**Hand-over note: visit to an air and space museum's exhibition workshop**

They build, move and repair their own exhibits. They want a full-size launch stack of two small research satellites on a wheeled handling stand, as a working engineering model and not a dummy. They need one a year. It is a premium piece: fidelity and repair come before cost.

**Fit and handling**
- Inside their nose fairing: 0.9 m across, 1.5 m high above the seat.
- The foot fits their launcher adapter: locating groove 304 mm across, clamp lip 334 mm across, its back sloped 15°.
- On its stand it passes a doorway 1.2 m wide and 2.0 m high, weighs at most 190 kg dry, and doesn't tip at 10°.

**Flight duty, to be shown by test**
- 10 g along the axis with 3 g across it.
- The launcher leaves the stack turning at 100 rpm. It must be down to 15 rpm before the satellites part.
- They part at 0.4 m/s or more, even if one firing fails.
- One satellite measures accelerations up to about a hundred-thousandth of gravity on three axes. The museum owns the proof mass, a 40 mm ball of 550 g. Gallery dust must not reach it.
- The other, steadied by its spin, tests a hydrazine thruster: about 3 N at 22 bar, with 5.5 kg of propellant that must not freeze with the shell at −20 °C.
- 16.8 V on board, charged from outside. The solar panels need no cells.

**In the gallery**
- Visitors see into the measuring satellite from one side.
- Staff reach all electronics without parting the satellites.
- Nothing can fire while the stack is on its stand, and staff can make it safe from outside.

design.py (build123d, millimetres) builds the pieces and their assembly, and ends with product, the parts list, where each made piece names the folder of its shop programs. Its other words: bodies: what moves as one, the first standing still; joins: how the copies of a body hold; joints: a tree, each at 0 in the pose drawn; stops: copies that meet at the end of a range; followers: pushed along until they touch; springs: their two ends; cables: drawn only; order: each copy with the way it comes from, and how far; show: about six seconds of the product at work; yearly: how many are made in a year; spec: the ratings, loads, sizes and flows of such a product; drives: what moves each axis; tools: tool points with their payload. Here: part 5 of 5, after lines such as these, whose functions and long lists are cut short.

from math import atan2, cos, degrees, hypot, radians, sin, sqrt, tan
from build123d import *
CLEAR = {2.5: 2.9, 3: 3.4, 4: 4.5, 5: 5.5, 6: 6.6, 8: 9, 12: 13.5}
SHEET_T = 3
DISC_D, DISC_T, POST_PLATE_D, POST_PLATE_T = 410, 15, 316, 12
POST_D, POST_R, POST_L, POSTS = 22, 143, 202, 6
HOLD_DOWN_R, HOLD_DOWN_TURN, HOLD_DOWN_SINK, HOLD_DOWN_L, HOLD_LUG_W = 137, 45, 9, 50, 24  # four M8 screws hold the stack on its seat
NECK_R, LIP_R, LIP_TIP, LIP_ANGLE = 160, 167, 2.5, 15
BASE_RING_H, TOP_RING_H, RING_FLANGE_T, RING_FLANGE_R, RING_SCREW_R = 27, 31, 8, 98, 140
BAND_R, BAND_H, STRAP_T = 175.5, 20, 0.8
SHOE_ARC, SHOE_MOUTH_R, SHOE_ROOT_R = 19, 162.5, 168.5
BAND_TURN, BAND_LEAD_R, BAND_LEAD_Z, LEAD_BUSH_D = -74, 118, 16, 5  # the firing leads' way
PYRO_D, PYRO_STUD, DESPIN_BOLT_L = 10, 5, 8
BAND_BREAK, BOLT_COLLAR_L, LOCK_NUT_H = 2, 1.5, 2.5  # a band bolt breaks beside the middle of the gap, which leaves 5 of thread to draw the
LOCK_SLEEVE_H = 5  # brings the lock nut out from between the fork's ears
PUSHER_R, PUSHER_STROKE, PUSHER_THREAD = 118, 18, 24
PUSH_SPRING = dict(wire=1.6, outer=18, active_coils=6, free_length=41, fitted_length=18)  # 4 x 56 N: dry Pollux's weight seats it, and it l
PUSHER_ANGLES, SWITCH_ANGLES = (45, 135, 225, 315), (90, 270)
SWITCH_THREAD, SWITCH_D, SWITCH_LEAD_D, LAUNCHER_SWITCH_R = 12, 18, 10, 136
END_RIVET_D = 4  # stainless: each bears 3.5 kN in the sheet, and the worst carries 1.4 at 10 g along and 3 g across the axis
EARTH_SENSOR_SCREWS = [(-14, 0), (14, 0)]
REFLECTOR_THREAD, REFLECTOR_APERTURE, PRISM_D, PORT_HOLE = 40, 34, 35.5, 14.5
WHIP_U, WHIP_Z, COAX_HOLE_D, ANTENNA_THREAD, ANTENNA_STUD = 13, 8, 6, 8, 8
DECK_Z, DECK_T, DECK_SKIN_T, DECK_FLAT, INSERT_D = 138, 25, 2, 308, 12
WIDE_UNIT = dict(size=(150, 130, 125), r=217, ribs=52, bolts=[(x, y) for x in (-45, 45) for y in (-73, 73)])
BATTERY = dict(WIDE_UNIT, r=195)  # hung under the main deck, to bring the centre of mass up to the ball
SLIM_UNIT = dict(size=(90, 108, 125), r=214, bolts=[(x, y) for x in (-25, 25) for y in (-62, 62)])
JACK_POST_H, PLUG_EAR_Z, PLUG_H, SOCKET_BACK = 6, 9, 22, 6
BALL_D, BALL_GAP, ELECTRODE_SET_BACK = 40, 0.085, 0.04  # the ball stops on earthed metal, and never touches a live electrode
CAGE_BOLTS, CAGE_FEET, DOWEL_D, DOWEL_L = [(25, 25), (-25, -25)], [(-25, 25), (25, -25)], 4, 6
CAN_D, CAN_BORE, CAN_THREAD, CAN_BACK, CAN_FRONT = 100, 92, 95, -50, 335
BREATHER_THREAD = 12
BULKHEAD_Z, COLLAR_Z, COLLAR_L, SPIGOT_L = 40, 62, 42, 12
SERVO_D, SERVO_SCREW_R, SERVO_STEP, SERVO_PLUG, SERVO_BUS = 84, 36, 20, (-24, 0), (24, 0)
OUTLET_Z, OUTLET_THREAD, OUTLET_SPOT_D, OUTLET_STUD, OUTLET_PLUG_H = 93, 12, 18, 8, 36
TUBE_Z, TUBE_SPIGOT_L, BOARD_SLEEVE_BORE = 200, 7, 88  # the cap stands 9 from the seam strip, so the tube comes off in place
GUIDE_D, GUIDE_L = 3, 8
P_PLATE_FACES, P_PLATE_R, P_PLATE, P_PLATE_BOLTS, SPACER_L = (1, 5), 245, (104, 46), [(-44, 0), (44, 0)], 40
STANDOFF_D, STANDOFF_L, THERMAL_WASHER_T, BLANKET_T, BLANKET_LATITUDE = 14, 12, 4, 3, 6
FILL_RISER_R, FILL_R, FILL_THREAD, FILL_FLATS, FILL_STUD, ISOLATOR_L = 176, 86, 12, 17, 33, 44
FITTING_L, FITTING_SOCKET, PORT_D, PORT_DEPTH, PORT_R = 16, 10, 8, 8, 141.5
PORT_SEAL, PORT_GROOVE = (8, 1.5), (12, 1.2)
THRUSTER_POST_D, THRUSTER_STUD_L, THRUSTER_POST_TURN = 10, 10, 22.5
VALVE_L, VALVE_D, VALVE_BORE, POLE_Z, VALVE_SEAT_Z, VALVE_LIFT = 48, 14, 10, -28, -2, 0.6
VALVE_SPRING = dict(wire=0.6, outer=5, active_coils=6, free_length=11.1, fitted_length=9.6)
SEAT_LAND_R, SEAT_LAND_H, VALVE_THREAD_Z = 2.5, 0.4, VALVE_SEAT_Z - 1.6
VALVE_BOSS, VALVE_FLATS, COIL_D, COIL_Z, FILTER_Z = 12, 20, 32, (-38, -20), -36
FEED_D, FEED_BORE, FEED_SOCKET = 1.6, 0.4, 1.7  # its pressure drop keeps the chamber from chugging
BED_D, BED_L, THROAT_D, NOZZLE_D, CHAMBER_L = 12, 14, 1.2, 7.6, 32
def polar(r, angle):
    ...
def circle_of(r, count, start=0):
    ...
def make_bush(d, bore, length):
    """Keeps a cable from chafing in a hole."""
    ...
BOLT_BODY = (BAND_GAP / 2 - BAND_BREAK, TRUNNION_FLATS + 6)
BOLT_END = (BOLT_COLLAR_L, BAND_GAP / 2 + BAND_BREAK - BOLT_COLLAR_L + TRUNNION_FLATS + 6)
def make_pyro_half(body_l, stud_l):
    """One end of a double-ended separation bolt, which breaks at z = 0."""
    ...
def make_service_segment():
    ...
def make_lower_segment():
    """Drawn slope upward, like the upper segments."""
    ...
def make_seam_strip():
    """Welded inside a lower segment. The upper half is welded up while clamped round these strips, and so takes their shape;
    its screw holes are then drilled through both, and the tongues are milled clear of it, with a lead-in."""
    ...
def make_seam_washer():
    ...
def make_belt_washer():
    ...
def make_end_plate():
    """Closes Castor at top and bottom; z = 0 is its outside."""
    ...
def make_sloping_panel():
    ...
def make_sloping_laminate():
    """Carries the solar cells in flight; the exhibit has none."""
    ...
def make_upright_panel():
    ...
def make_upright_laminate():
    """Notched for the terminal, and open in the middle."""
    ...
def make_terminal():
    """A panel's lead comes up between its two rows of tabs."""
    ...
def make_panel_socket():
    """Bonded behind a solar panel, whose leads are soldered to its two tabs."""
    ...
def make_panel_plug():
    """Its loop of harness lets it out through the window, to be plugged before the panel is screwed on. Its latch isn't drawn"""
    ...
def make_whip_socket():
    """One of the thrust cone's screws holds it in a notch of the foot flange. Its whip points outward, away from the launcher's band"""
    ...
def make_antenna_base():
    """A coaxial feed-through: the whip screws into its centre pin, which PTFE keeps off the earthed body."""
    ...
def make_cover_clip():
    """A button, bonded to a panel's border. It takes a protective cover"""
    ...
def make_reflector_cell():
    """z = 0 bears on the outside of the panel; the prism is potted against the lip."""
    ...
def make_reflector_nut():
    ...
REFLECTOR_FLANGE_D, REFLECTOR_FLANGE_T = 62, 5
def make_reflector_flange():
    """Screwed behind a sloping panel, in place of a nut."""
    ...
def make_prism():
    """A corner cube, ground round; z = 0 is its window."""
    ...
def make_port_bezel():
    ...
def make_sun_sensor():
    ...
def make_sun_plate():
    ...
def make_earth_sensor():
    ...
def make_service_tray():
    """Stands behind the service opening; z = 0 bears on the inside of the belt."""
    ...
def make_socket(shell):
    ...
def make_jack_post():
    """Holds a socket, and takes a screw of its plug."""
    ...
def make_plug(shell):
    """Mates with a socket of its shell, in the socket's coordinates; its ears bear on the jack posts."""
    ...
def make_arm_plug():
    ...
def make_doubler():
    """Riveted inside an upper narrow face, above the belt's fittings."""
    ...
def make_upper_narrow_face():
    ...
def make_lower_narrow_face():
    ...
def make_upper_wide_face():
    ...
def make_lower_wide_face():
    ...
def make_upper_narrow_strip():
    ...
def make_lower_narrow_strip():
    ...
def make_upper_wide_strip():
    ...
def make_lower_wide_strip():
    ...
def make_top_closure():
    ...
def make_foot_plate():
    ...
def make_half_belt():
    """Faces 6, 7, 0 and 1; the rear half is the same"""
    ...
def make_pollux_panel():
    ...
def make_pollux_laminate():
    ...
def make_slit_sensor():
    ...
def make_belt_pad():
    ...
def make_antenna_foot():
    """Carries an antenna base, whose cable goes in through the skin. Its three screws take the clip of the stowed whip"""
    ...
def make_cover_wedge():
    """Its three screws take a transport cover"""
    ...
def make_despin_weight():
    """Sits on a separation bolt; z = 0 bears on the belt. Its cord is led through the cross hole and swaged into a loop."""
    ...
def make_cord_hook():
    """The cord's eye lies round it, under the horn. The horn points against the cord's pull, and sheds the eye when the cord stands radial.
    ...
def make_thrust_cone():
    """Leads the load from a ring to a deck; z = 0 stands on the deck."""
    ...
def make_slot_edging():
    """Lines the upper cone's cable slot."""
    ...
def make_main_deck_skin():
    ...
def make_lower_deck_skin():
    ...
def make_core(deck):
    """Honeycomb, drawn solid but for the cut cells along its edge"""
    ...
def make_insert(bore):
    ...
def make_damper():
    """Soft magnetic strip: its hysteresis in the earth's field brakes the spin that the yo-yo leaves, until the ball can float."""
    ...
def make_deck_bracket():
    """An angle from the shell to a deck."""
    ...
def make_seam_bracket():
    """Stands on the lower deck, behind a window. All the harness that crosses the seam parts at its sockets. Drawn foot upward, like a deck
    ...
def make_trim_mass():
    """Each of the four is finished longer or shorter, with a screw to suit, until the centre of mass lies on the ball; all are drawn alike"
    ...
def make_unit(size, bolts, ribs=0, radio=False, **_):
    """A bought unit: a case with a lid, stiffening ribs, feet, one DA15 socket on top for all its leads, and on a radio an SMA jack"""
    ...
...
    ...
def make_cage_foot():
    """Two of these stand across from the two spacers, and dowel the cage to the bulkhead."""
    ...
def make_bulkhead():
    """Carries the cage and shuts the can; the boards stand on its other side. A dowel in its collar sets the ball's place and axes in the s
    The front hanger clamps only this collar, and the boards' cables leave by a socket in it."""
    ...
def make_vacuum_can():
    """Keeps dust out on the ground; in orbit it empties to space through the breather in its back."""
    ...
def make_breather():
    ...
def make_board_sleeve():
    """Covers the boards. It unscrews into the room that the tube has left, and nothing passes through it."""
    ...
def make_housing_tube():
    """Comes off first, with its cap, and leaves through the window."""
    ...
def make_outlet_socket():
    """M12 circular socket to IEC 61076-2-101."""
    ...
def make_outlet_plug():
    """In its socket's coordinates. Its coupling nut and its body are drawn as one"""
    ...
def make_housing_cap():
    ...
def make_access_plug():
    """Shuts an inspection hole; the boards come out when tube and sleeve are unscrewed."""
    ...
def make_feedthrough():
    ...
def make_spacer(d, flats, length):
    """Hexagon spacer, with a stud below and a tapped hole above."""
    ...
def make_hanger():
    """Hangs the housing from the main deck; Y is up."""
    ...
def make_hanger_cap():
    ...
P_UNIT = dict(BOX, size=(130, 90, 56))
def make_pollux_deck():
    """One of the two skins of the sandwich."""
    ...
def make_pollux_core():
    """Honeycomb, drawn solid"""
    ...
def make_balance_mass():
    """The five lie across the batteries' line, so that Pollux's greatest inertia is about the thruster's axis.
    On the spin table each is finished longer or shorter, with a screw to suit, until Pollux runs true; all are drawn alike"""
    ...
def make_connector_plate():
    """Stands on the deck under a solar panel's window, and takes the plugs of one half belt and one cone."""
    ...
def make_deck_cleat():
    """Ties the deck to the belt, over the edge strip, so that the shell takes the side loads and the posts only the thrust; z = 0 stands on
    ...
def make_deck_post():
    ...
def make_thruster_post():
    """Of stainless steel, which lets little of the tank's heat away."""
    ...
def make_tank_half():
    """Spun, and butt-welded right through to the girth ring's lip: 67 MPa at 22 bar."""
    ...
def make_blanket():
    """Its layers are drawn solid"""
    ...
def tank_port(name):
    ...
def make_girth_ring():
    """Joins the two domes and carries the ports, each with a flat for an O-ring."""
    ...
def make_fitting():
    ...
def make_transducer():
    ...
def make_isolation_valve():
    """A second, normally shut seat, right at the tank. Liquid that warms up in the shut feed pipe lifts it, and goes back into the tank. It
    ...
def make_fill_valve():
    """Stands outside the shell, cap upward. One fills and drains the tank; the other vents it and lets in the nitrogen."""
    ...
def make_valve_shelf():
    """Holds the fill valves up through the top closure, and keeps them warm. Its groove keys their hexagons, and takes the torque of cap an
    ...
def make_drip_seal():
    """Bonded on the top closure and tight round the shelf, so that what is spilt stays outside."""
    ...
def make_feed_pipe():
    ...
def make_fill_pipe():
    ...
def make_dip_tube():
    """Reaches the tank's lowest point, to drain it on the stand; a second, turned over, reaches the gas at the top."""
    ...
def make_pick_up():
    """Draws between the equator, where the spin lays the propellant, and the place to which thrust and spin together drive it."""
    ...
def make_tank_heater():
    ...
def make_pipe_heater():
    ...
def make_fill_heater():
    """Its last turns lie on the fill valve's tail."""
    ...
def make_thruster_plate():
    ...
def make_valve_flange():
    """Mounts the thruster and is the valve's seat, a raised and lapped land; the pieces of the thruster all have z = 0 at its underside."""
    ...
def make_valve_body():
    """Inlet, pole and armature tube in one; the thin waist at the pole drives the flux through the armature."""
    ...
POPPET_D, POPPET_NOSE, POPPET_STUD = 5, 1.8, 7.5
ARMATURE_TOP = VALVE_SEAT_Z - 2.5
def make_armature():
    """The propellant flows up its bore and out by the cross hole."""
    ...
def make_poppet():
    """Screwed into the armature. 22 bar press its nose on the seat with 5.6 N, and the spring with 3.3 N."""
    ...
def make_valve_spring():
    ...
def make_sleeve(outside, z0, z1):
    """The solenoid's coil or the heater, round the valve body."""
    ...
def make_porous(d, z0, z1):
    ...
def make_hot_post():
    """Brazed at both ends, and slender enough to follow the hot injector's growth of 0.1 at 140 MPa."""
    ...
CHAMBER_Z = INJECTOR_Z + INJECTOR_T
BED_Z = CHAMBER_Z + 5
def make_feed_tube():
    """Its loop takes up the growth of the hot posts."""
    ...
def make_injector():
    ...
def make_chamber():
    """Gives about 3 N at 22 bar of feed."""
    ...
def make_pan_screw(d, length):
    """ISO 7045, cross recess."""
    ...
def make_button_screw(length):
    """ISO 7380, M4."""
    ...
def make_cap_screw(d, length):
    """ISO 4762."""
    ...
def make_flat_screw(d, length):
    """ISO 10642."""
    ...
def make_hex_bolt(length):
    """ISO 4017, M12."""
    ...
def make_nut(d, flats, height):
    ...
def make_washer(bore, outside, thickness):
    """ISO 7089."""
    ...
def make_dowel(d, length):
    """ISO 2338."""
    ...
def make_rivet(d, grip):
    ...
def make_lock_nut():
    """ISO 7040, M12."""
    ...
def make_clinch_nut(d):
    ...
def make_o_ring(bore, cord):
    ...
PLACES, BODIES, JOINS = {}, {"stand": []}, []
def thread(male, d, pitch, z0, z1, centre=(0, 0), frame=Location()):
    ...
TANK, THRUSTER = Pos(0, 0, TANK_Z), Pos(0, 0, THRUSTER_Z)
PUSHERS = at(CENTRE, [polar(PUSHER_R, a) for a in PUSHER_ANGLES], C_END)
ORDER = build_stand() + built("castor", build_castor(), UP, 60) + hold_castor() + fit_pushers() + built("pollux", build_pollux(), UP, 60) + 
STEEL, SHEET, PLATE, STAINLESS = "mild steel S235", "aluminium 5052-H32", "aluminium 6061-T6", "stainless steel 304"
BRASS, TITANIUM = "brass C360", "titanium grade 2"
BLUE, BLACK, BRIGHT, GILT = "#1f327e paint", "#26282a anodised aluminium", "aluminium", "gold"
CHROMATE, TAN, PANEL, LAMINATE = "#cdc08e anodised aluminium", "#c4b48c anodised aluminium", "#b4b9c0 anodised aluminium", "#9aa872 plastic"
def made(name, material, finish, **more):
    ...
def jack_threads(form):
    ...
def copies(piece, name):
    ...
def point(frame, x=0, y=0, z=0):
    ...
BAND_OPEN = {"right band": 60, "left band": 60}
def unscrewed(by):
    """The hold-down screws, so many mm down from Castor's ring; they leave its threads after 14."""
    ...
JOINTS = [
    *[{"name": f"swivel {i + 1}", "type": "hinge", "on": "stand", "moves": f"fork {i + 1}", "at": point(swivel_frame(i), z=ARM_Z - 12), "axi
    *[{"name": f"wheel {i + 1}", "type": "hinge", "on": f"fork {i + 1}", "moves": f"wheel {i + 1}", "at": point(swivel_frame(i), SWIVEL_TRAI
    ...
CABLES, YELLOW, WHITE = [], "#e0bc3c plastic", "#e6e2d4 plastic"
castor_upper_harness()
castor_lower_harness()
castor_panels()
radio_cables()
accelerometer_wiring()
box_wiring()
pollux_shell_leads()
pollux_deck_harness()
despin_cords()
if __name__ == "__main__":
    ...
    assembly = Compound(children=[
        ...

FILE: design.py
        *copies(make_service_segment(), "Service segment"),  # Service segment
        *copies(make_lower_segment(), "Lower segment"),  # Lower segment
        *copies(make_seam_strip(), "Seam strip"),  # Seam strip
        *copies(make_seam_washer(), "Seam washer"),  # Seam washer
        *copies(make_end_plate(), "End plate"),  # End plate
        *copies(make_deck_bracket(), "Deck bracket"),  # Deck bracket
        *copies(make_seam_bracket(), "Seam bracket"),  # Seam bracket
        *copies(make_sloping_panel(), "Sloping panel"),  # Sloping panel
        *copies(make_upright_panel(), "Upright panel"),  # Upright panel
        *copies(make_pollux_panel(), "Pollux panel"),  # Pollux panel
        *copies(make_sloping_laminate(), "Sloping laminate"),  # Sloping laminate
        *copies(make_upright_laminate(), "Upright laminate"),  # Upright laminate
        *copies(make_pollux_laminate(), "Pollux laminate"),  # Pollux laminate
        *copies(make_terminal(), "Panel terminal"),  # Panel terminal
        *copies(make_panel_socket(), "Panel socket"),  # Panel socket
        *copies(make_panel_plug(), "Panel plug"),  # Panel plug
        *copies(make_cover_clip(), "Cover clip"),  # Cover clip
        *copies(make_reflector_cell(), "Reflector cell"),  # Reflector cell
        *copies(make_reflector_nut(), "Reflector nut"),  # Reflector nut
        *copies(make_reflector_flange(), "Reflector flange"),  # Reflector flange
        *copies(make_prism(), "Prism"),  # Prism
        *copies(make_port_bezel(), "Port bezel"),  # Port bezel
        *copies(make_whip_socket(), "Whip socket"),  # Whip socket
        *copies(make_antenna_base(), "Antenna base"),  # Antenna base
        *copies(make_sun_sensor(), "Sun sensor"),  # Sun sensor
        *copies(make_sun_plate(), "Sun plate"),  # Sun plate
        *copies(make_earth_sensor(), "Earth sensor"),  # Earth sensor

        *copies(make_service_tray(), "Service tray"),  # Service tray
        *copies(make_socket("DA15"), "Socket DA15"),  # Socket DA15
        *copies(make_socket("DB25"), "Socket DB25"),  # Socket DB25
        *copies(make_socket("DE9"), "Socket DE9"),  # Socket DE9
        *copies(make_socket("DC37"), "Socket DC37"),  # Socket DC37
        *copies(make_socket("3W3"), "Socket 3W3"),  # Socket 3W3
        *copies(make_jack_post(), "Jack post"),  # Jack post
        *copies(make_plug("DA15"), "Harness plug"),  # Harness plug
        *copies(make_plug("DE9"), "Harness plug DE9"),  # Harness plug DE9
        *copies(make_plug("DB25"), "Harness plug DB25"),  # Harness plug DB25
        *copies(make_plug("DC37"), "Harness plug DC37"),  # Harness plug DC37
        *copies(make_plug("3W3"), "Harness plug 3W3"),  # Harness plug 3W3
        *copies(make_arm_plug(), "Arm plug"),  # Arm plug
        *copies(make_thrust_cone(), "Thrust cone"),  # Thrust cone
        *copies(make_main_deck_skin(), "Main deck skin"),  # Main deck skin
        *copies(make_core("main"), "Main deck core"),  # Main deck core
        *copies(make_lower_deck_skin(), "Lower deck skin"),  # Lower deck skin
        *copies(make_core("lower"), "Lower deck core"),  # Lower deck core
        *copies(make_insert(5), "Deck insert"),  # Deck insert
        *copies(make_insert(CLEAR[5]), "Plain insert"),  # Plain insert
        *copies(make_trim_mass(), "Trim mass"),  # Trim mass
        *copies(make_damper(), "Spin damper"),  # Spin damper
        *copies(make_box(), "Electronics box"),  # Electronics box
        *copies(make_box_lid(), "Box lid"),  # Box lid
        *copies(make_driver_lid(), "Driver lid"),  # Driver lid
        *copies(make_power_board(), "Power board"),  # Power board
        *copies(make_driver_board(), "Driver board"),  # Driver board
        *copies(make_servo_board(), "Servo board"),  # Servo board
        *copies(make_unit(**WIDE_UNIT), "Tape recorder"),  # Tape recorder
        *copies(make_unit(**BATTERY), "Castor battery"),  # Castor battery
        *copies(make_unit(**WIDE_UNIT), "Telemetry encoder"),  # Telemetry encoder
        *copies(make_unit(**SLIM_UNIT, radio=True), "Transmitter"),  # Transmitter
        *copies(make_unit(**SLIM_UNIT), "Magnetometer"),  # Magnetometer
        *copies(make_unit(**SLIM_UNIT, radio=True), "Command receiver"),  # Command receiver
        *copies(make_unit(**P_UNIT), "Pollux battery"),  # Pollux battery
        *copies(make_unit(**P_UNIT, radio=True), "Transponder"),  # Transponder
        *copies(make_unit(**P_UNIT), "Sequencer"),  # Sequencer
        *copies(make_slot_edging(), "Slot edging"),  # Slot edging
        *copies(make_bush(LEAD_BUSH_D, 3, 12), "Lead bush"),  # Lead bush
        *copies(make_tie_mount(), "Tie mount"),  # Tie mount
        *copies(make_cable_post(), "Cable post"),  # Cable post
        *copies(make_earth_strip(), "Earth strip"),  # Earth strip
        *copies(make_junction(), "Junction block"),  # Junction block
        *copies(make_diplexer(), "Diplexer"),  # Diplexer
        *copies(make_diplexer(), "Antenna hybrid"),  # Antenna hybrid
        *copies(make_cage(), "Cage"),  # Cage
        *copies(make_electrode_plug(), "Electrode plug"),  # Electrode plug
        *copies(make_insulator(), "Insulator"),  # Insulator
        *copies(make_sensing_electrode(), "Sensing electrode"),  # Sensing electrode
        *copies(make_guard_ring(), "Guard ring"),  # Guard ring
        *copies(make_force_electrode(), "Force electrode"),  # Force electrode
        *copies(make_lead(), "Electrode lead"),  # Electrode lead
        *copies(make_ball(), "Proof ball"),  # Proof ball
        *copies(make_cage_spacer(), "Cage spacer"),  # Cage spacer
        *copies(make_cage_foot(), "Cage foot"),  # Cage foot
        *copies(make_bulkhead(), "Bulkhead"),  # Bulkhead
        *copies(make_vacuum_can(), "Vacuum can"),  # Vacuum can
        *copies(make_board_sleeve(), "Board sleeve"),  # Board sleeve
        *copies(make_housing_tube(), "Housing tube"),  # Housing tube
        *copies(make_housing_cap(), "Housing cap"),  # Housing cap
        *copies(make_access_plug(), "Access plug"),  # Access plug
        *copies(make_feedthrough(), "Feedthrough"),  # Feedthrough
        *copies(make_outlet_socket(), "Outlet socket"),  # Outlet socket
        *copies(make_outlet_plug(), "Outlet plug"),  # Outlet plug
        *copies(make_breather(), "Breather"),  # Breather
        *copies(make_spacer(3, 5.5, SERVO_STEP), "Board spacer"),  # Board spacer
        *copies(make_o_ring(88, 2), "Can seal"),  # Can seal
        *copies(make_hanger(), "Hanger"),  # Hanger
        *copies(make_hanger_cap(), "Hanger cap"),  # Hanger cap
        *copies(make_upper_narrow_face(), "Upper narrow face"),  # Upper narrow face
        *copies(make_upper_narrow_strip(), "Upper narrow strip"),  # Upper narrow strip
        *copies(make_doubler(), "Doubler"),  # Doubler
        *copies(make_upper_wide_face(), "Upper wide face"),  # Upper wide face
        *copies(make_upper_wide_strip(), "Upper wide strip"),  # Upper wide strip
        *copies(make_lower_narrow_face(), "Lower narrow face"),  # Lower narrow face
        *copies(make_lower_narrow_strip(), "Lower narrow strip"),  # Lower narrow strip
        *copies(make_lower_wide_face(), "Lower wide face"),  # Lower wide face
        *copies(make_lower_wide_strip(), "Lower wide strip"),  # Lower wide strip
        *copies(make_top_closure(), "Top closure"),  # Top closure
        *copies(make_foot_plate(), "Foot plate"),  # Foot plate
        *copies(make_half_belt(), "Half belt"),  # Half belt
        *copies(make_belt_washer(), "Belt washer"),  # Belt washer
        *copies(make_slit_sensor(), "Slit sensor"),  # Slit sensor
        *copies(make_belt_pad(), "Belt pad"),  # Belt pad
        *copies(make_antenna_foot(), "Antenna foot"),  # Antenna foot
        *copies(make_cover_wedge(), "Cover wedge"),  # Cover wedge
        *copies(make_despin_weight(), "Despin weight"),  # Despin weight
        *copies(make_cord_hook(), "Cord hook"),  # Cord hook
        *copies(make_pyro_half(DESPIN_BOLT_L / 2, 8), "Despin bolt body"),  # Despin bolt body
        *copies(make_pyro_half(DESPIN_BOLT_L / 2, 8), "Despin bolt end"),  # Despin bolt end
        *copies(make_pollux_deck(), "Pollux deck"),  # Pollux deck
        *copies(make_pollux_core(), "Pollux deck core"),  # Pollux deck core
        *copies(make_balance_mass(), "Balance mass"),  # Balance mass
        *copies(make_deck_cleat(), "Deck cleat"),  # Deck cleat
        *copies(make_deck_post(), "Deck post"),  # Deck post
        *copies(make_connector_plate(), "Connector plate"),  # Connector plate
        *copies(make_spacer(5, 8, SPACER_L), "Spacer M5x40"),  # Spacer M5x40
        *copies(make_thruster_post(), "Thruster post"),  # Thruster post
        *copies(make_thruster_plate(), "Thruster plate"),  # Thruster plate
        *copies(make_tank_half(), "Tank half"),  # Tank half
        *copies(make_girth_ring(), "Girth ring"),  # Girth ring
        *copies(make_blanket(), "Tank blanket"),  # Tank blanket
        *copies(make_washer(CLEAR[5], STANDOFF_D, STANDOFF_L), "Tank standoff"),  # Tank standoff
        *copies(make_pick_up(), "Pick-up"),  # Pick-up
        *copies(make_dip_tube(), "Dip tube"),  # Dip tube
        *copies(make_feed_pipe(), "Feed pipe"),  # Feed pipe
        *copies(make_fill_pipe(), "Fill pipe"),  # Fill pipe
        *copies(make_fitting(), "Pipe fitting"),  # Pipe fitting
        *copies(make_transducer(), "Pressure transducer"),  # Pressure transducer
        *copies(make_fill_valve(), "Fill valve"),  # Fill valve
        *copies(make_valve_shelf(), "Valve shelf"),  # Valve shelf
        *copies(make_drip_seal(), "Drip seal"),  # Drip seal
        *copies(make_isolation_valve(), "Isolation valve"),  # Isolation valve
        *copies(make_o_ring(*PORT_SEAL), "Port seal"),  # Port seal
        *copies(make_tank_heater(), "Tank heater"),  # Tank heater
        *copies(make_pipe_heater(), "Pipe heater"),  # Pipe heater
        *copies(make_fill_heater(), "Fill heater"),  # Fill heater
        *copies(make_valve_flange(), "Valve flange"),  # Valve flange
        *copies(make_valve_body(), "Valve body"),  # Valve body
        *copies(make_armature(), "Armature"),  # Armature
        *copies(make_poppet(), "Poppet"),  # Poppet
        *copies(make_valve_spring(), "Valve spring"),  # Valve spring
        *copies(make_sleeve(COIL_D, *COIL_Z), "Valve coil"),  # Valve coil
        *copies(make_sleeve(20, COIL_Z[1], -VALVE_BOSS - 3), "Valve heater"),  # Valve heater
        *copies(make_porous(PORT_D - 0.92, FILTER_Z - 3, FILTER_Z), "Filter"),  # Filter
        *copies(make_porous(BED_D + 0.08, BED_Z, BED_Z + BED_L), "Catalyst bed"),  # Catalyst bed
        *copies(make_o_ring(15, 1.5), "Valve seal"),  # Valve seal
        *copies(make_hot_post(), "Hot post"),  # Hot post
        *copies(make_feed_tube(), "Feed tube"),  # Feed tube
        *copies(make_injector(), "Injector"),  # Injector
        *copies(make_chamber(), "Chamber"),  # Chamber
        *copies(make_pan_screw(2.5, 6), "Pan screw M2.5x6"),  # Pan screw M2.5x6
        *copies(make_pan_screw(3, 4), "Pan screw M3x4"),  # Pan screw M3x4
        *copies(make_pan_screw(3, 6), "Pan screw M3x6"),  # Pan screw M3x6
        *copies(make_pan_screw(3, 8), "Pan screw M3x8"),  # Pan screw M3x8
        *copies(make_button_screw(8), "Button screw M4x8"),  # Button screw M4x8
        *copies(make_button_screw(16), "Button screw M4x16"),  # Button screw M4x16
        *copies(make_cap_screw(4, 12), "Cap screw M4x12"),  # Cap screw M4x12
        *copies(make_cap_screw(4, 20), "Cap screw M4x20"),  # Cap screw M4x20
        *copies(make_cap_screw(4, 80), "Cap screw M4x80"),  # Cap screw M4x80
        *copies(make_cap_screw(5, 12), "Cap screw M5x12"),  # Cap screw M5x12
        *copies(make_cap_screw(5, 20), "Cap screw M5x20"),  # Cap screw M5x20
        *copies(make_cap_screw(5, 35), "Cap screw M5x35"),  # Cap screw M5x35
        *copies(make_cap_screw(5, 45), "Cap screw M5x45"),  # Cap screw M5x45
        *copies(make_cap_screw(5, 60), "Cap screw M5x60"),  # Cap screw M5x60
        *copies(make_cap_screw(6, 10), "Cap screw M6x10"),  # Cap screw M6x10
        *copies(make_cap_screw(6, 16), "Cap screw M6x16"),  # Cap screw M6x16
        *copies(make_cap_screw(8, 45), "Cap screw M8x45"),  # Cap screw M8x45
        *copies(make_cap_screw(8, HOLD_DOWN_L), "Cap screw M8x50"),  # Cap screw M8x50
        *copies(make_flat_screw(2.5, 8), "Flat screw M2.5x8"),  # Flat screw M2.5x8
        *copies(make_flat_screw(3, 6), "Flat screw M3x6"),  # Flat screw M3x6
        *copies(make_flat_screw(3, 10), "Flat screw M3x10"),  # Flat screw M3x10
        *copies(make_hex_bolt(90), "Hex bolt M12x90"),  # Hex bolt M12x90
        *copies(make_lock_nut(), "Lock nut M12"),  # Lock nut M12
        *copies(make_nut(5, 8, LOCK_NUT_H), "Thin nut M5"),  # Thin nut M5
        *copies(make_nut(5, 8, 4.7), "Nut M5"),  # Nut M5
        *copies(make_nut(8, 13, 4), "Nut M8x1"),  # Nut M8x1
        *copies(make_nut(FILL_THREAD, 18, 6), "Nut M12x1"),  # Nut M12x1
        *copies(make_nut(14, 21, 7), "Nut M14x1"),  # Nut M14x1
        *copies(make_washer(5.3, 10, 1), "Washer M5"),  # Washer M5
        *copies(make_washer(4.3, 9, THERMAL_WASHER_T), "Thermal washer M4"),  # Thermal washer M4
        *copies(make_washer(5.3, 10, THERMAL_WASHER_T), "Thermal washer M5"),  # Thermal washer M5
        *copies(make_washer(5.3, 10, LOCK_SLEEVE_H), "Lock sleeve"),  # Lock sleeve
        *copies(make_dowel(GUIDE_D, GUIDE_L), "Dowel 3x8"),  # Dowel 3x8
        *copies(make_dowel(DOWEL_D, 2 * DOWEL_L), "Dowel 4x12"),  # Dowel 4x12
        *copies(make_rivet(2, 4), "Rivet 2x4"),  # Rivet 2x4
        *copies(make_rivet(2, 5), "Rivet 2x5"),  # Rivet 2x5
        *copies(make_rivet(END_RIVET_D, 2 * SHEET_T), "Rivet 4x6"),  # Rivet 4x6
        *copies(make_rivet(2, BAND_R - SHOE_ROOT_R), "Band rivet 2x7"),  # Band rivet 2x7
        *copies(make_rivet(3, BAND_R - LIP_R), "Band rivet 3x8.5"),  # Band rivet 3x8.5
        *copies(make_clinch_nut(3), "Clinch nut M3"),  # Clinch nut M3
        *copies(make_clinch_nut(4), "Clinch nut M4"),  # Clinch nut M4
    ])

product = {
    "name": "Satellite stack on its handling stand",
    "yearly": 1,
    "pieces": {
        "Long arm": made("Long arm", STEEL, BLUE),
        "Short arm": made("Short arm", STEEL, BLUE),
        "Crush sleeve": made("Crush sleeve", STEEL, BLUE),
        "Arm cap": made("Arm cap", STEEL, BLUE),
        "Lug": made("Lug", STEEL, BLUE),
        "Post plate": made("Post plate", STEEL, BLUE),
        "Disc": made("Disc", STEEL, BLUE, threads=[thread(False, 12, 1.75, DISC_T, 0, p) for p in circle_of(POST_R, POSTS)]),
        "Stand post": made("Stand post", STEEL, BLUE, threads=[thread(True, 12, 1.75, -3.5, -26)]),
        "Tread": made("Tread", "rubber NBR", "#62666c rubber"),
        "Seat ring": made("Seat ring", PLATE, "#b4b6b8 paint"),
        "Swivel plate": {"bought": "swivel castor 80 mm, 100 kg, with a pedal that locks wheel and swivel", "finish": BLUE, "material": STEEL, "grams": 260},
        "Swivel fork": {"bought": "swivel castor 80 mm, 100 kg, with a pedal that locks wheel and swivel", "finish": BLUE, "material": STEEL, "grams": 330},
        "Wheel": {"bought": "swivel castor 80 mm, 100 kg, with a pedal that locks wheel and swivel", "finish": "#8a8578 plastic", "material": "PA6", "grams": 130},
        "Base ring": made("Base ring", PLATE, BRIGHT),
        "Foot flange": made("Foot flange", PLATE, CHROMATE),
        "Waist ring": made("Waist ring", PLATE, BRIGHT),
        "Top ring": made("Top ring", PLATE, BRIGHT, threads=[thread(False, PUSHER_THREAD, 1, TOP_RING_H - RING_FLANGE_T, TOP_RING_H, polar(PUSHER_R, a)) for a in PUSHER_ANGLES]),
        "Half band": made("Half band", "stainless spring steel 301", STAINLESS, flexible=True),
        "Band fork": made("Band fork", "aluminium 7075-T6", BRIGHT),
        "Trunnion": made("Trunnion", "alloy steel 42CrMo4", "nickel"),
        "Shoe": made("Shoe", "aluminium 7075-T6", "#77787a anodised aluminium"),
        "Band bolt body": {"bought": "pyrotechnic separation bolt M5, 8 kN, 1 ohm 3.5 A", "finish": STAINLESS, "material": STAINLESS, "grams": 5, "threads": [thread(True, 5, 0.8, BOLT_BODY[0], sum(BOLT_BODY))]},
        "Band bolt end": {"bought": "pyrotechnic separation bolt M5, 8 kN, 1 ohm 3.5 A", "finish": STAINLESS, "material": STAINLESS, "grams": 4.5, "threads": [thread(True, 5, 0.8, BOLT_END[0], sum(BOLT_END))]},
        "Pusher cup": made("Pusher cup", PLATE, BRIGHT, threads=[thread(True, PUSHER_THREAD, 1, 6, 0.5)]),
        "Plunger": made("Plunger", "stainless steel 303", STAINLESS),
        "Pusher spring": made("Pusher spring", "spring steel", "steel"),
        "Separation switch": {"bought": "plunger limit switch M12 x 1, 28 V 5 A", "finish": STAINLESS, "grams": 38, "threads": [thread(True, SWITCH_THREAD, 1, RING_FLANGE_T, 0)]},
        "Switch plunger": {"bought": "plunger limit switch M12 x 1, 28 V 5 A", "finish": STAINLESS, "grams": 3},
        "Launcher switch": {"bought": "short plunger limit switch M12 x 1, two poles, 28 V 5 A", "finish": STAINLESS, "grams": 18, "threads": [thread(True, SWITCH_THREAD, 1, RING_FLANGE_T, 0)]},
        "Launcher plunger": {"bought": "short plunger limit switch M12 x 1, two poles, 28 V 5 A", "finish": STAINLESS, "grams": 2},
        "Waist plug": {"bought": "separation connector, half with 2 spring-loaded contacts, M12 x 1, 3 A", "finish": STAINLESS, "grams": 30, "threads": [thread(True, SWITCH_THREAD, 1, RING_FLANGE_T, 0)]},
        "Waist socket": {"bought": "separation connector, half with 2 pads in a funnel, M12 x 1, 3 A", "finish": STAINLESS, "grams": 14, "threads": [thread(True, SWITCH_THREAD, 1, RING_FLANGE_T, 0)]},
        "Left segment": made("Left segment", SHEET, CHROMATE),
        "Right segment": made("Right segment", SHEET, CHROMATE),
        "Sensor segment": made("Sensor segment", SHEET, CHROMATE),
        "Service segment": made("Service segment", SHEET, CHROMATE),
        "Lower segment": made("Lower segment", SHEET, CHROMATE),
        "Seam strip": made("Seam strip", SHEET, CHROMATE),
        "Seam washer": made("Seam washer", STAINLESS, STAINLESS),
        "End plate": made("End plate", SHEET, CHROMATE),
        "Deck bracket": made("Deck bracket", SHEET, CHROMATE),
        "Seam bracket": made("Seam bracket", SHEET, CHROMATE),
        "Sloping panel": made("Sloping panel", SHEET, PANEL),
        "Upright panel": made("Upright panel", SHEET, PANEL),
        "Pollux panel": made("Pollux panel", SHEET, PANEL),
        "Sloping laminate": made("Sloping laminate", "phenolic laminate", LAMINATE),
        "Upright laminate": made("Upright laminate", "phenolic laminate", LAMINATE),
        "Pollux laminate": made("Pollux laminate", "phenolic laminate", LAMINATE),
        "Panel terminal": {"bought": "bondable terminal strip, 6 ways, 3 A", "finish": "white plastic", "grams": 3},
        "Panel socket": {"bought": "latching connector pair, 2 ways, 3 A, with a bondable socket", "finish": "white plastic", "grams": 1},
        "Panel plug": {"bought": "latching connector pair, 2 ways, 3 A, with a bondable socket", "finish": "white plastic", "grams": 1},
        "Cover clip": made("Cover clip", PLATE, BRIGHT),
        "Reflector cell": made("Reflector cell", PLATE, BRIGHT, threads=[thread(True, REFLECTOR_THREAD, 1, -2, -14)]),
        "Reflector nut": made("Reflector nut", PLATE, BRIGHT, threads=[thread(False, REFLECTOR_THREAD, 1, 0, 6)]),
        "Reflector flange": made("Reflector flange", PLATE, BRIGHT, threads=[thread(False, REFLECTOR_THREAD, 1, 0, REFLECTOR_FLANGE_T)]),
        "Prism": {"bought": "corner-cube retroreflector, fused silica, 35.5 mm", "finish": "#5c3a3c plastic", "material": "glass", "grams": 33},
        "Port bezel": made("Port bezel", PLATE, BRIGHT),
        "Whip socket": made("Whip socket", PLATE, BRIGHT),
        "Antenna base": {"bought": "insulated whip antenna base M8 x 1, 50 ohm coaxial feed-through", "finish": STAINLESS, "grams": 5, "threads": [thread(True, ANTENNA_THREAD, 1, 0, -ANTENNA_STUD)]},
        "Sun sensor": {"bought": "photodiode sun sensor M14 x 1", "finish": "copper", "grams": 18, "threads": [thread(True, 14, 1, 1.5, -16)]},
        "Sun plate": {"bought": "four-quadrant sun sensor 42 x 38", "finish": "#6e736c paint", "grams": 14},
        "Earth sensor": {"bought": "infrared horizon sensor 44 x 36", "finish": BRIGHT, "grams": 70, "threads": [thread(False, 3, 0.5, 0, 7, p) for p in EARTH_SENSOR_SCREWS]},
        "Service tray": made("Service tray", PLATE, CHROMATE),
        "Socket DA15": {"bought": "D-subminiature panel socket DA15, 5 A", "finish": "#e8e8e4 plastic", "grams": 9},
        "Socket DB25": {"bought": "D-subminiature panel socket DB25, 5 A", "finish": "#e8e8e4 plastic", "grams": 13},
        "Socket DE9": {"bought": "D-subminiature panel socket DE9, 7.5 A", "finish": "#e8e8e4 plastic", "grams": 7},
        "Socket DC37": {"bought": "D-subminiature panel socket DC37, 5 A", "finish": "#e8e8e4 plastic", "grams": 18},
        "Socket 3W3": {"bought": "D-subminiature panel socket 3W3, three 50 ohm coaxial contacts", "finish": "#e8e8e4 plastic", "grams": 14},
        "Jack post": {"bought": "D-subminiature jack post M3", "finish": STAINLESS, "material": STAINLESS, "grams": 1, "threads": [thread(True, 3, 0.5, 0, -5), thread(False, 3, 0.5, JACK_POST_H, 1)]},
        "Harness plug": {"bought": "D-subminiature plug DA15 with hood, 5 A", "finish": BRIGHT, "grams": 22},
        "Harness plug DE9": {"bought": "D-subminiature plug DE9 with hood, 7.5 A", "finish": BRIGHT, "grams": 17},
        "Harness plug DB25": {"bought": "D-subminiature plug DB25 with hood, 5 A", "finish": BRIGHT, "grams": 32},
        "Harness plug DC37": {"bought": "D-subminiature plug DC37 with hood, 5 A", "finish": BRIGHT, "grams": 44},
        "Harness plug 3W3": {"bought": "D-subminiature plug 3W3 with hood, three 50 ohm coaxial contacts", "finish": BRIGHT, "grams": 27},
        "Arm plug": {"bought": "safe/arm plug with its self-shorting socket, 8 pins, M8 x 1, 5 A", "finish": "#d0283c plastic", "grams": 5, "threads": [thread(True, 8, 1, 0, -10)]},
        "Thrust cone": made("Thrust cone", SHEET, "#8f8d92 anodised aluminium"),
        "Main deck skin": made("Main deck skin", SHEET, BRIGHT),
        "Main deck core": {"bought": "aluminium honeycomb core 21 mm, 70 kg/m3, cut to size for the main deck", "finish": "#eeeef2 paint", "material": "aluminium honeycomb", "grams": 500},
        "Lower deck skin": made("Lower deck skin", SHEET, BRIGHT),
        "Lower deck core": {"bought": "aluminium honeycomb core 21 mm, 70 kg/m3, cut to size for the lower deck", "finish": "#eeeef2 paint", "material": "aluminium honeycomb", "grams": 500},
        "Deck insert": {"bought": "potted sandwich insert M5 x 25, through thread", "finish": BRIGHT, "material": PLATE, "grams": 6, "threads": [thread(False, 5, 0.8, 0, DECK_T)]},
        "Plain insert": {"bought": "potted sandwich insert 5.5 x 25, plain bore", "finish": BRIGHT, "material": PLATE, "grams": 6},
        "Trim mass": made("Trim mass", BRASS, "brass"),
        "Spin damper": {"bought": "annealed permalloy hysteresis strip 480 x 4 x 2", "finish": "nickel", "grams": 33},
        "Electronics box": made("Electronics box", PLATE, GILT),
        "Box lid": made("Box lid", SHEET, GILT),
        "Driver lid": made("Driver lid", SHEET, GILT),
        "Power board": made("Power board", "FR4", "green plastic"),
        "Driver board": made("Driver board", "FR4", "green plastic"),
        "Servo board": made("Servo board", "FR4", "green plastic"),
        "Tape recorder": {"bought": "endless-loop tape recorder unit 12 V 3 W", "finish": GILT, "grams": 4600, "threads": jack_threads(WIDE_UNIT)},
        "Castor battery": {"bought": "nickel-cadmium battery pack 16.8 V 7 Ah with 2.5 A fuse and thermal switch", "finish": GILT, "grams": 5800, "threads": jack_threads(BATTERY)},
        "Telemetry encoder": {"bought": "PCM telemetry encoder unit 12 V 2 W", "finish": GILT, "grams": 3400, "threads": jack_threads(WIDE_UNIT)},
        "Transmitter": {"bought": "VHF telemetry transmitter unit 12 V 4 W", "finish": GILT, "grams": 2100, "threads": jack_threads(SLIM_UNIT)},
        "Magnetometer": {"bought": "three-axis fluxgate magnetometer unit 12 V 1 W", "finish": GILT, "grams": 1500, "threads": jack_threads(SLIM_UNIT)},
        "Command receiver": {"bought": "VHF command receiver and decoder unit 12 V 1 W", "finish": GILT, "grams": 1750, "threads": jack_threads(SLIM_UNIT)},
        "Pollux battery": {"bought": "nickel-cadmium battery pack 16.8 V 2 Ah with 2.5 A fuse and thermal switch", "finish": GILT, "grams": 1600, "threads": jack_threads(P_UNIT)},
        "Transponder": {"bought": "VHF transponder unit 12 V 4 W", "finish": GILT, "grams": 1000, "threads": jack_threads(P_UNIT)},
        "Sequencer": {"bought": "command sequencer and encoder unit 12 V 2 W", "finish": GILT, "grams": 900, "threads": jack_threads(P_UNIT)},
        "Slot edging": made("Slot edging", "rubber EPDM", "#b8bcc0 rubber"),
        "Lead bush": {"bought": "rubber cable bush 5 x 3 x 12", "finish": "black rubber", "material": "rubber EPDM"},
        "Tie mount": {"bought": "bondable stand-off tie mount 19 x 19 with its cable tie", "finish": "white plastic", "material": "PA6"},
        "Cable post": {"bought": "bondable lacing post 10 x 16 on a 17 mm foot", "finish": "white plastic", "material": "PA6"},
        "Earth strip": {"bought": "bondable earthing strip with 4 solder turrets", "finish": "copper", "material": "copper"},
        "Junction block": {"bought": "terminal junction modules on a rail, 7.5 A", "finish": "#dcdcd8 plastic", "grams": 90},
        "Diplexer": {"bought": "VHF diplexer 136/148 MHz", "finish": "#e6e2de paint", "grams": 140},
        "Antenna hybrid": {"bought": "VHF four-way phasing hybrid 136 to 148 MHz, 50 ohm", "finish": "#e6e2de paint", "grams": 140},
        "Cage": made("Cage", BRASS, GILT),
        "Electrode plug": made("Electrode plug", BRASS, GILT),
        "Insulator": made("Insulator", "PPS-GF40", "brown plastic"),
        "Sensing electrode": made("Sensing electrode", BRASS, GILT),
        "Guard ring": made("Guard ring", BRASS, GILT),
        "Force electrode": made("Force electrode", BRASS, GILT),
        "Electrode lead": {"bought": "sleeved terminal pin 0.6 x 11.5", "finish": "white plastic", "grams": 0.07},
        "Proof ball": {"bought": "precision ball 40 mm, platinum-rhodium", "finish": "chrome", "material": "platinum-rhodium", "grams": 550},
        "Cage spacer": made("Cage spacer", BRASS, "brass"),
        "Cage foot": made("Cage foot", BRASS, "brass"),
        "Bulkhead": made("Bulkhead", PLATE, BLACK, threads=[thread(True, CAN_THREAD, 1.5, COLLAR_Z - 3, COLLAR_Z - SPIGOT_L), thread(True, CAN_THREAD, 1.5, COLLAR_Z + COLLAR_L + 3, BULKHEAD_FRONT)]),
        "Vacuum can": made("Vacuum can", PLATE, BLACK, threads=[thread(False, CAN_THREAD, 1.5, COLLAR_Z, COLLAR_Z - SPIGOT_L)]),
        "Board sleeve": made("Board sleeve", PLATE, BLACK, threads=[thread(False, CAN_THREAD, 1.5, COLLAR_Z + COLLAR_L, BULKHEAD_FRONT), thread(True, CAN_THREAD, 1, TUBE_Z + 2, TUBE_Z + TUBE_SPIGOT_L)]),
        "Housing tube": made("Housing tube", PLATE, BLACK, threads=[thread(False, CAN_THREAD, 1, TUBE_Z, TUBE_Z + TUBE_SPIGOT_L), thread(False, CAN_THREAD, 1.5, CAP_Z, CAP_Z - SPIGOT_L)]),
        "Housing cap": made("Housing cap", PLATE, BLACK, threads=[thread(True, CAN_THREAD, 1.5, CAP_Z - 3, CAP_Z - SPIGOT_L), thread(False, 24, 1, CAN_FRONT, CAP_Z)]),
        "Access plug": made("Access plug", PLATE, BRIGHT, threads=[thread(True, 24, 1, -2, -8)]),
        "Feedthrough": {"bought": "hermetic feedthrough M16 x 1 with seal, 24 pins", "finish": STAINLESS, "grams": 25, "threads": [thread(True, 16, 1, 0, -10)]},
        "Outlet socket": {"bought": "circular panel socket M12 x 1, 8 ways, 2 A", "finish": "nickel", "grams": 12, "threads": [thread(True, OUTLET_THREAD, 1, 0, -OUTLET_STUD), thread(True, OUTLET_THREAD, 1, 4, 14)]},
        "Outlet plug": {"bought": "circular cable plug M12 x 1, 8 ways, 2 A", "finish": "nickel", "grams": 20, "threads": [thread(False, OUTLET_THREAD, 1, 5, 14)]},
        "Breather": {"bought": "sintered stainless breather plug M12 x 1, 2 micron", "finish": STAINLESS, "grams": 12, "threads": [thread(True, BREATHER_THREAD, 1, 0, -6)]},
        "Board spacer": {"bought": "hexagon spacer M3 x 20, male-female", "finish": "brass", "material": BRASS, "grams": 4, "threads": [thread(True, 3, 0.5, 0, -6), thread(False, 3, 0.5, SERVO_STEP, SERVO_STEP - 8)]},
        "Can seal": {"bought": "ORING 88x2", "material": "rubber FKM"},
        "Hanger": made("Hanger", PLATE, BRIGHT),
        "Hanger cap": made("Hanger cap", PLATE, BRIGHT),
        "Upper narrow face": made("Upper narrow face", SHEET, TAN),
        "Upper narrow strip": made("Upper narrow strip", SHEET, TAN),
        "Doubler": made("Doubler", SHEET, TAN),
        "Upper wide face": made("Upper wide face", SHEET, TAN),
        "Upper wide strip": made("Upper wide strip", SHEET, TAN),
        "Lower narrow face": made("Lower narrow face", SHEET, TAN),
        "Lower narrow strip": made("Lower narrow strip", SHEET, TAN),
        "Lower wide face": made("Lower wide face", SHEET, TAN),
        "Lower wide strip": made("Lower wide strip", SHEET, TAN),
        "Top closure": made("Top closure", SHEET, TAN),
        "Foot plate": made("Foot plate", SHEET, TAN),
        "Half belt": made("Half belt", SHEET, "#e9ebe2 anodised aluminium"),
        "Belt washer": made("Belt washer", STAINLESS, STAINLESS),
        "Slit sensor": {"bought": "slit sun sensor 38 x 10", "finish": "copper", "grams": 8},
        "Belt pad": {"bought": "bondable nylon chafe pad 10 x 14 x 2", "finish": "white plastic", "material": "PA6"},
        "Antenna foot": made("Antenna foot", PLATE, BRIGHT),
        "Cover wedge": made("Cover wedge", PLATE, BRIGHT),
        "Despin weight": made("Despin weight", STAINLESS, STAINLESS),
        "Cord hook": made("Cord hook", BRASS, "brass"),
        "Despin bolt body": {"bought": "pyrotechnic separation bolt M5, short, 1 ohm 3.5 A", "finish": STAINLESS, "material": STAINLESS, "grams": 4, "threads": [thread(True, 5, 0.8, DESPIN_BOLT_L / 2, DESPIN_BOLT_L / 2 + 8)]},
        "Despin bolt end": {"bought": "pyrotechnic separation bolt M5, short, 1 ohm 3.5 A", "finish": STAINLESS, "material": STAINLESS, "grams": 4, "threads": [thread(True, 5, 0.8, DESPIN_BOLT_L / 2, DESPIN_BOLT_L / 2 + 8)]},
        "Pollux deck": made("Pollux deck", SHEET, CHROMATE),
        "Pollux deck core": {"bought": "aluminium honeycomb core 21 mm, 70 kg/m3, cut to size for Pollux's deck", "finish": "#eeeef2 paint", "material": "aluminium honeycomb", "grams": 320},
        "Balance mass": made("Balance mass", BRASS, "brass"),
        "Deck cleat": made("Deck cleat", PLATE, BRIGHT),
        "Deck post": made("Deck post", PLATE, BRIGHT),
        "Connector plate": made("Connector plate", SHEET, CHROMATE),
        "Spacer M5x40": {"bought": "hexagon spacer M5 x 40, male-female", "finish": STAINLESS, "material": "stainless steel 303", "grams": 17, "threads": [thread(True, 5, 0.8, 0, -8), thread(False, 5, 0.8, SPACER_L, SPACER_L - 12)]},
        "Thruster post": made("Thruster post", STAINLESS, STAINLESS, threads=[thread(True, 5, 0.8, -1.6, -THRUSTER_STUD_L)]),
        "Thruster plate": made("Thruster plate", SHEET, CHROMATE),
        "Tank half": made("Tank half", TITANIUM, "titanium"),
        "Girth ring": made("Girth ring", TITANIUM, "titanium"),
        "Tank blanket": {"bought": "multilayer insulation blanket, 15 layers, sewn to fit a 244 mm dome", "finish": GILT, "material": "aluminised polyimide film", "grams": 50},
        "Tank standoff": {"bought": "insulating spacer sleeve 5.5 x 14 x 12", "finish": "brown plastic", "material": "PPS-GF40"},
        "Pick-up": made("Pick-up", TITANIUM, "titanium"),
        "Dip tube": made("Dip tube", TITANIUM, "titanium"),
        "Feed pipe": made("Feed pipe", STAINLESS, STAINLESS),
        "Fill pipe": made("Fill pipe", STAINLESS, STAINLESS),
        "Pipe fitting": {"bought": "compression fitting 6 mm to M8 x 1 with O-ring face seal, 100 bar", "finish": STAINLESS, "material": "stainless steel 316", "grams": 18, "threads": [thread(True, PORT_D, 1, 0, -PORT_DEPTH)]},

        "Pressure transducer": {"bought": "pressure transducer 40 bar M8 x 1 with O-ring face seal, 12 V", "finish": STAINLESS, "material": "stainless steel 316", "grams": 55, "threads": [thread(True, PORT_D, 1, 0, -PORT_DEPTH)]},
        "Fill valve": {"bought": "bulkhead fill and drain valve for 6 mm tube with cap, M12 x 1, 100 bar", "finish": STAINLESS, "material": "stainless steel 316", "grams": 55, "threads": [thread(True, FILL_THREAD, 1, 0, -FILL_STUD)]},
        "Valve shelf": made("Valve shelf", "PPS-GF40", "brown plastic"),
        "Drip seal": made("Drip seal", "rubber EPDM", "#b8bcc0 rubber"),
        "Isolation valve": {"bought": "normally shut in-line solenoid valve 16 V 4 W, M8 x 1 with O-ring face seal to 6 mm tube, 40 bar, with back-pressure relief to its inlet at 5 bar", "finish": STAINLESS, "material": "stainless steel 316", "grams": 60, "threads": [thread(True, PORT_D, 1, 0, -PORT_DEPTH)]},
        "Port seal": {"bought": "ORING 8x1.5", "material": "rubber EPDM"},
        "Tank heater": {"bought": "foil heater 16 V 3 W with 10 C thermostat and thermal fuse", "finish": "copper", "grams": 8},
        "Pipe heater": {"bought": "heating tape 16 V 1 W in an aluminised wrap, with 10 C thermostat and thermal fuse", "finish": BRIGHT, "grams": 10},
        "Fill heater": {"bought": "heating tape 16 V 1.5 W in an aluminised wrap, with 10 C thermostat and thermal fuse", "finish": BRIGHT, "grams": 10},
        "Valve flange": made("Valve flange", STAINLESS, STAINLESS, threads=[thread(False, VALVE_D, 1, 1.2 - VALVE_BOSS, VALVE_THREAD_Z)]),
        "Valve body": made("Valve body", "stainless steel 430", STAINLESS, threads=[thread(True, VALVE_D, 1, 2 - VALVE_BOSS, VALVE_SEAT_Z - 2.5)]),
        "Armature": made("Armature", "stainless steel 430", STAINLESS, threads=[thread(False, 3, 0.5, ARMATURE_TOP, ARMATURE_TOP - POPPET_STUD - 1)]),
        "Poppet": made("Poppet", "PTFE", "white plastic", threads=[thread(True, 3, 0.5, ARMATURE_TOP - 1.5, ARMATURE_TOP - POPPET_STUD)]),
        "Valve spring": made("Valve spring", STAINLESS, STAINLESS),
        "Valve coil": {"bought": "solenoid coil in an iron jacket, bore 14, 16 V 14 W, 25% duty", "finish": "black plastic", "grams": 75},
        "Valve heater": {"bought": "ring heater 16 V 3 W with 30 C thermostat and thermal fuse", "finish": "copper", "grams": 5},
        "Filter": {"bought": "sintered stainless filter disc 7 x 3, 10 micron", "finish": STAINLESS, "grams": 0.5},
        "Catalyst bed": {"bought": "iridium-on-alumina catalyst between screens, 12 x 14", "finish": "#3a3a3a ceramic", "material": "alumina ceramic", "grams": 2.5},
        "Valve seal": {"bought": "ORING 15x1.5", "material": "rubber EPDM"},
        "Hot post": made("Hot post", "stainless steel 316", STAINLESS),
        "Feed tube": made("Feed tube", "stainless steel 316", STAINLESS),
        "Injector": made("Injector", "stainless steel 316", STAINLESS),
        "Chamber": made("Chamber", "stainless steel 316", STAINLESS),
        "Pan screw M2.5x6": {"bought": "ISO7045 M2.5x6", "finish": STAINLESS},
        "Pan screw M3x4": {"bought": "ISO7045 M3x4", "finish": STAINLESS},
        "Pan screw M3x6": {"bought": "ISO7045 M3x6", "finish": STAINLESS},
        "Pan screw M3x8": {"bought": "ISO7045 M3x8", "finish": STAINLESS},
        "Button screw M4x8": {"bought": "ISO7380 M4x8", "finish": STAINLESS},
        "Button screw M4x16": {"bought": "ISO7380 M4x16", "finish": STAINLESS},
        "Cap screw M4x12": {"bought": "ISO4762 M4x12", "finish": STAINLESS},
        "Cap screw M4x20": {"bought": "ISO4762 M4x20", "finish": STAINLESS},
        "Cap screw M4x80": {"bought": "ISO4762 M4x80", "finish": STAINLESS},
        "Cap screw M5x12": {"bought": "ISO4762 M5x12", "finish": STAINLESS},
        "Cap screw M5x20": {"bought": "ISO4762 M5x20", "finish": STAINLESS},
        "Cap screw M5x35": {"bought": "ISO4762 M5x35", "finish": STAINLESS},
        "Cap screw M5x45": {"bought": "ISO4762 M5x45", "finish": STAINLESS},
        "Cap screw M5x60": {"bought": "ISO4762 M5x60", "finish": STAINLESS},
        "Cap screw M6x10": {"bought": "ISO4762 M6x10", "finish": STAINLESS},
        "Cap screw M6x16": {"bought": "ISO4762 M6x16", "finish": STAINLESS},
        "Cap screw M8x45": {"bought": "ISO4762 M8x45", "finish": STAINLESS},
        "Cap screw M8x50": {"bought": "ISO4762 M8x50", "finish": STAINLESS},
        "Flat screw M2.5x8": {"bought": "ISO10642 M2.5x8", "finish": STAINLESS},
        "Flat screw M3x6": {"bought": "ISO10642 M3x6", "finish": STAINLESS},
        "Flat screw M3x10": {"bought": "ISO10642 M3x10", "finish": STAINLESS},
        "Hex bolt M12x90": {"bought": "ISO4017 M12x90"},
        "Lock nut M12": {"bought": "ISO7040 M12"},
        "Thin nut M5": {"bought": "ISO4035 M5", "finish": STAINLESS},
        "Nut M5": {"bought": "ISO4032 M5", "finish": STAINLESS},
        "Nut M8x1": {"bought": "ISO4035 M8x1", "finish": STAINLESS},
        "Nut M12x1": {"bought": "ISO4035 M12x1", "finish": STAINLESS},
        "Nut M14x1": {"bought": "ISO4035 M14x1", "finish": STAINLESS},
        "Washer M5": {"bought": "ISO7089 M5", "finish": STAINLESS},
        "Thermal washer M4": {"bought": "insulating washer 4.3 x 9 x 4", "finish": "brown plastic", "material": "PPS-GF40"},
        "Thermal washer M5": {"bought": "insulating washer 5.3 x 10 x 4", "finish": "brown plastic", "material": "PPS-GF40"},
        "Lock sleeve": {"bought": "plain spacer sleeve 5.3 x 10 x 5", "finish": STAINLESS, "material": STAINLESS},
        "Dowel 3x8": {"bought": "ISO2338 3x8", "finish": STAINLESS},
        "Dowel 4x12": {"bought": "ISO2338 4x12", "finish": STAINLESS},
        "Rivet 2x4": {"bought": "RIVET 2x4", "finish": BRIGHT, "material": SHEET},
        "Rivet 2x5": {"bought": "RIVET 2x5", "finish": BRIGHT, "material": SHEET},
        "Rivet 4x6": {"bought": "RIVET 4x6", "finish": STAINLESS, "material": STAINLESS},
        "Band rivet 2x7": {"bought": "RIVET 2x7", "finish": STAINLESS, "material": STAINLESS},
        "Band rivet 3x8.5": {"bought": "RIVET 3x8.5", "finish": STAINLESS, "material": STAINLESS},
        "Clinch nut M3": {"bought": "CLINCH M3"},
        "Clinch nut M4": {"bought": "CLINCH M4"},
    },
    "bodies": BODIES,
    "joins": JOINS,
    "joints": JOINTS,
    "stops": [
        *[{"joint": f"pusher {i}", "at": PUSHER_STROKE, "between": [f"Plunger-{i}", f"Pusher cup-{i}"]} for i in range(1, 5)],
        {"joint": "valve", "at": 0, "between": ["Poppet-1", "Valve flange-1"]},
        {"joint": "valve", "at": VALVE_LIFT, "between": ["Armature-1", "Valve body-1"]},
    ],
    "followers": [
        *[{"joint": f"pusher {i}", "between": [f"Plunger-{i}", "Waist ring-1"], "toward": 1} for i in range(1, 5)],
        *[{"joint": f"switch {i}", "between": [f"Switch plunger-{i}", ring], "toward": 1} for i, ring in enumerate(("Waist ring-1", "Waist ring-1", "Top ring-1"), 1)],
        *[{"joint": f"launcher switch {i}", "between": [f"Launcher plunger-{i}", "Seat ring-1"], "toward": 1} for i in (1, 2)],
    ],
    "springs": [
        *[{"copy": f"Pusher spring-{i + 1}", "from": ["castor", point(spot)], "to": [f"pusher {i + 1}", point(spot, z=PUSH_SPRING["fitted_length"])]} for i, spot in enumerate(PUSHERS)],
        {"copy": "Valve spring-1", "from": ["pollux", point(THRUSTER, z=POLE_Z)], "to": ["armature", point(THRUSTER, z=POLE_Z + VALVE_SPRING["fitted_length"])]},
    ],
    "drives": [
        {"joint": "valve", "by": ["Valve coil-1", "Armature-1"], "rated": 16, "peak": 21, "speed": 100},
        # Electrostatic: 27.8 V against 1.5 V across the gaps hold the ball against a hundred-thousandth of its weight. The opposite electrode pulls the other way
        {"joint": "ball", "by": ["Force electrode-6", "Proof ball-1"], "rated": 5.4e-5, "peak": 5.4e-5, "speed": 0.2},
    ],
    "tools": [{"on": "Girth ring-1", "at": point(TANK), "payload_kg": 5.5}],
    # Each satellite has its own supply; only Pollux's loop through the launcher switches crosses the waist, on two contacts that part freely.
    # Where a lead passes a bare hole it is potted with silicone, which isn't drawn
    # 16.8 V bus, 2.5 A at most: two batteries in parallel (Castor 7 Ah, Pollux 2 Ah each), each with a 2.5 A fuse, through the power board's 3.15 A fuse and cut-off.
    # In flight the panels' leads charge them through that board's diode, at no more than a tenth of their capacity an hour, which they bear without a regulator.
    # The exhibit has no cells. Each satellite is charged through its service socket, where a link also holds the bus off.
    # 12 V rail, 1.2 A: the power board's regulator, for recorder, encoder, radio, magnetometer, sensors and servo boards.
    # Bus and rail run from plug to plug in the yellow harness (5 A a pin); the sensors' leads go to the encoder or the sequencer.
    # Castor's halves part at two DC37 (28 and 34 ways used) and two coaxial 3W3; each of Pollux's half belts at a DA15 and a DE9, each cone at a DA15, and each solar panel at a plug of its own.
    # Driver box: DB25, 20 ways used (bus 2, heaters 2, interlocks 6, commands 6, valves 4); DE9, 5 ways used (two firing pairs and their screen).
    # Firing lines, 6 A from a capacitor and over 3.5 A for 3 ms: by way of the arm plug to Castor's two band bolts or Pollux's two despin bolts. With the arm plug in, three inhibits remain:
    # the two launcher switches in series (one pole for each satellite) keep capacitors and relay dead; the arm relay, on its own command, shorts each bolt; and a transistor, on another, breaks its return.
    # Valve coil 0.85 A and isolation valve 0.25 A: the two other outputs of Pollux's driver board, dead until Pollux's own separation switch has closed.
    # Heaters, 13 W and 0.85 A, on the bus behind their own thermostats: tank 2 x 3 W, feed pipe 1 W, fill pipes 2 x 1.5 W, valve 3 W. The wetted parts lose about 0.15 W/K, or 5 W with the shell at -20 C.
    # Ball: one servo board an axis reads two sensing electrodes, earths two guard rings and feeds two force electrodes from its own 29 V charge pump, through the feedthrough (8 pins an axis).
    # The outlet's 8 ways carry 12 V, its return and the six force voltages. The encoder reads each pair; their difference is the acceleration, and has no zero that follows the supply.
    # Radio: transmitter and receiver by coaxial cables to the diplexer, on to the hybrid and the four antenna bases; Pollux's transponder straight to its one base.
    # Castor's separation switches: inputs of the encoder, by the junction block.
    # There is no stop button: pulling a red arm plug (Pollux's two are in series) opens the firing lines, shorts the bolts and breaks the drivers' supply, which shuts both valves.
    "cables": CABLES,
    "order": ORDER,
    "show": [
        {"move": unscrewed(20), "seconds": 0.6},
        {"move": {"release": 80, **unscrewed(100)}, "seconds": 0.9},
        {"move": {"despin 1": 150, "despin 2": 150}, "seconds": 0.9},
        {"move": BAND_OPEN, "seconds": 0.6},
        {"move": {"separation.slide": 250}, "seconds": 1.2},
        {"move": {"separation.turn": 180, "valve": VALVE_LIFT, "ball": BALL_GAP}, "seconds": 2},
    ],
    "spec": {
        "grams": 166500,
        "volts": 16.8,
        "hot": {"Catalyst bed-1": 800, "Valve heater-1": 30, "Tank heater-1": 10, "Tank heater-2": 10, "Pipe heater-1": 10, "Fill heater-1": 10, "Fill heater-2": 10},
        "flows": [{"of": "hydrazine", "bar": 22, "in": point(TANK * tank_port("outlet").location, z=-18), "out": point(THRUSTER, z=CHAMBER_Z + CHAMBER_L - 1), "open": {"valve": VALVE_LIFT}, "shut": {"valve": 0}, "bore": FEED_BORE}],
        "loads": [{"in": "Tank half-1", "bar": 22}],
    },
}
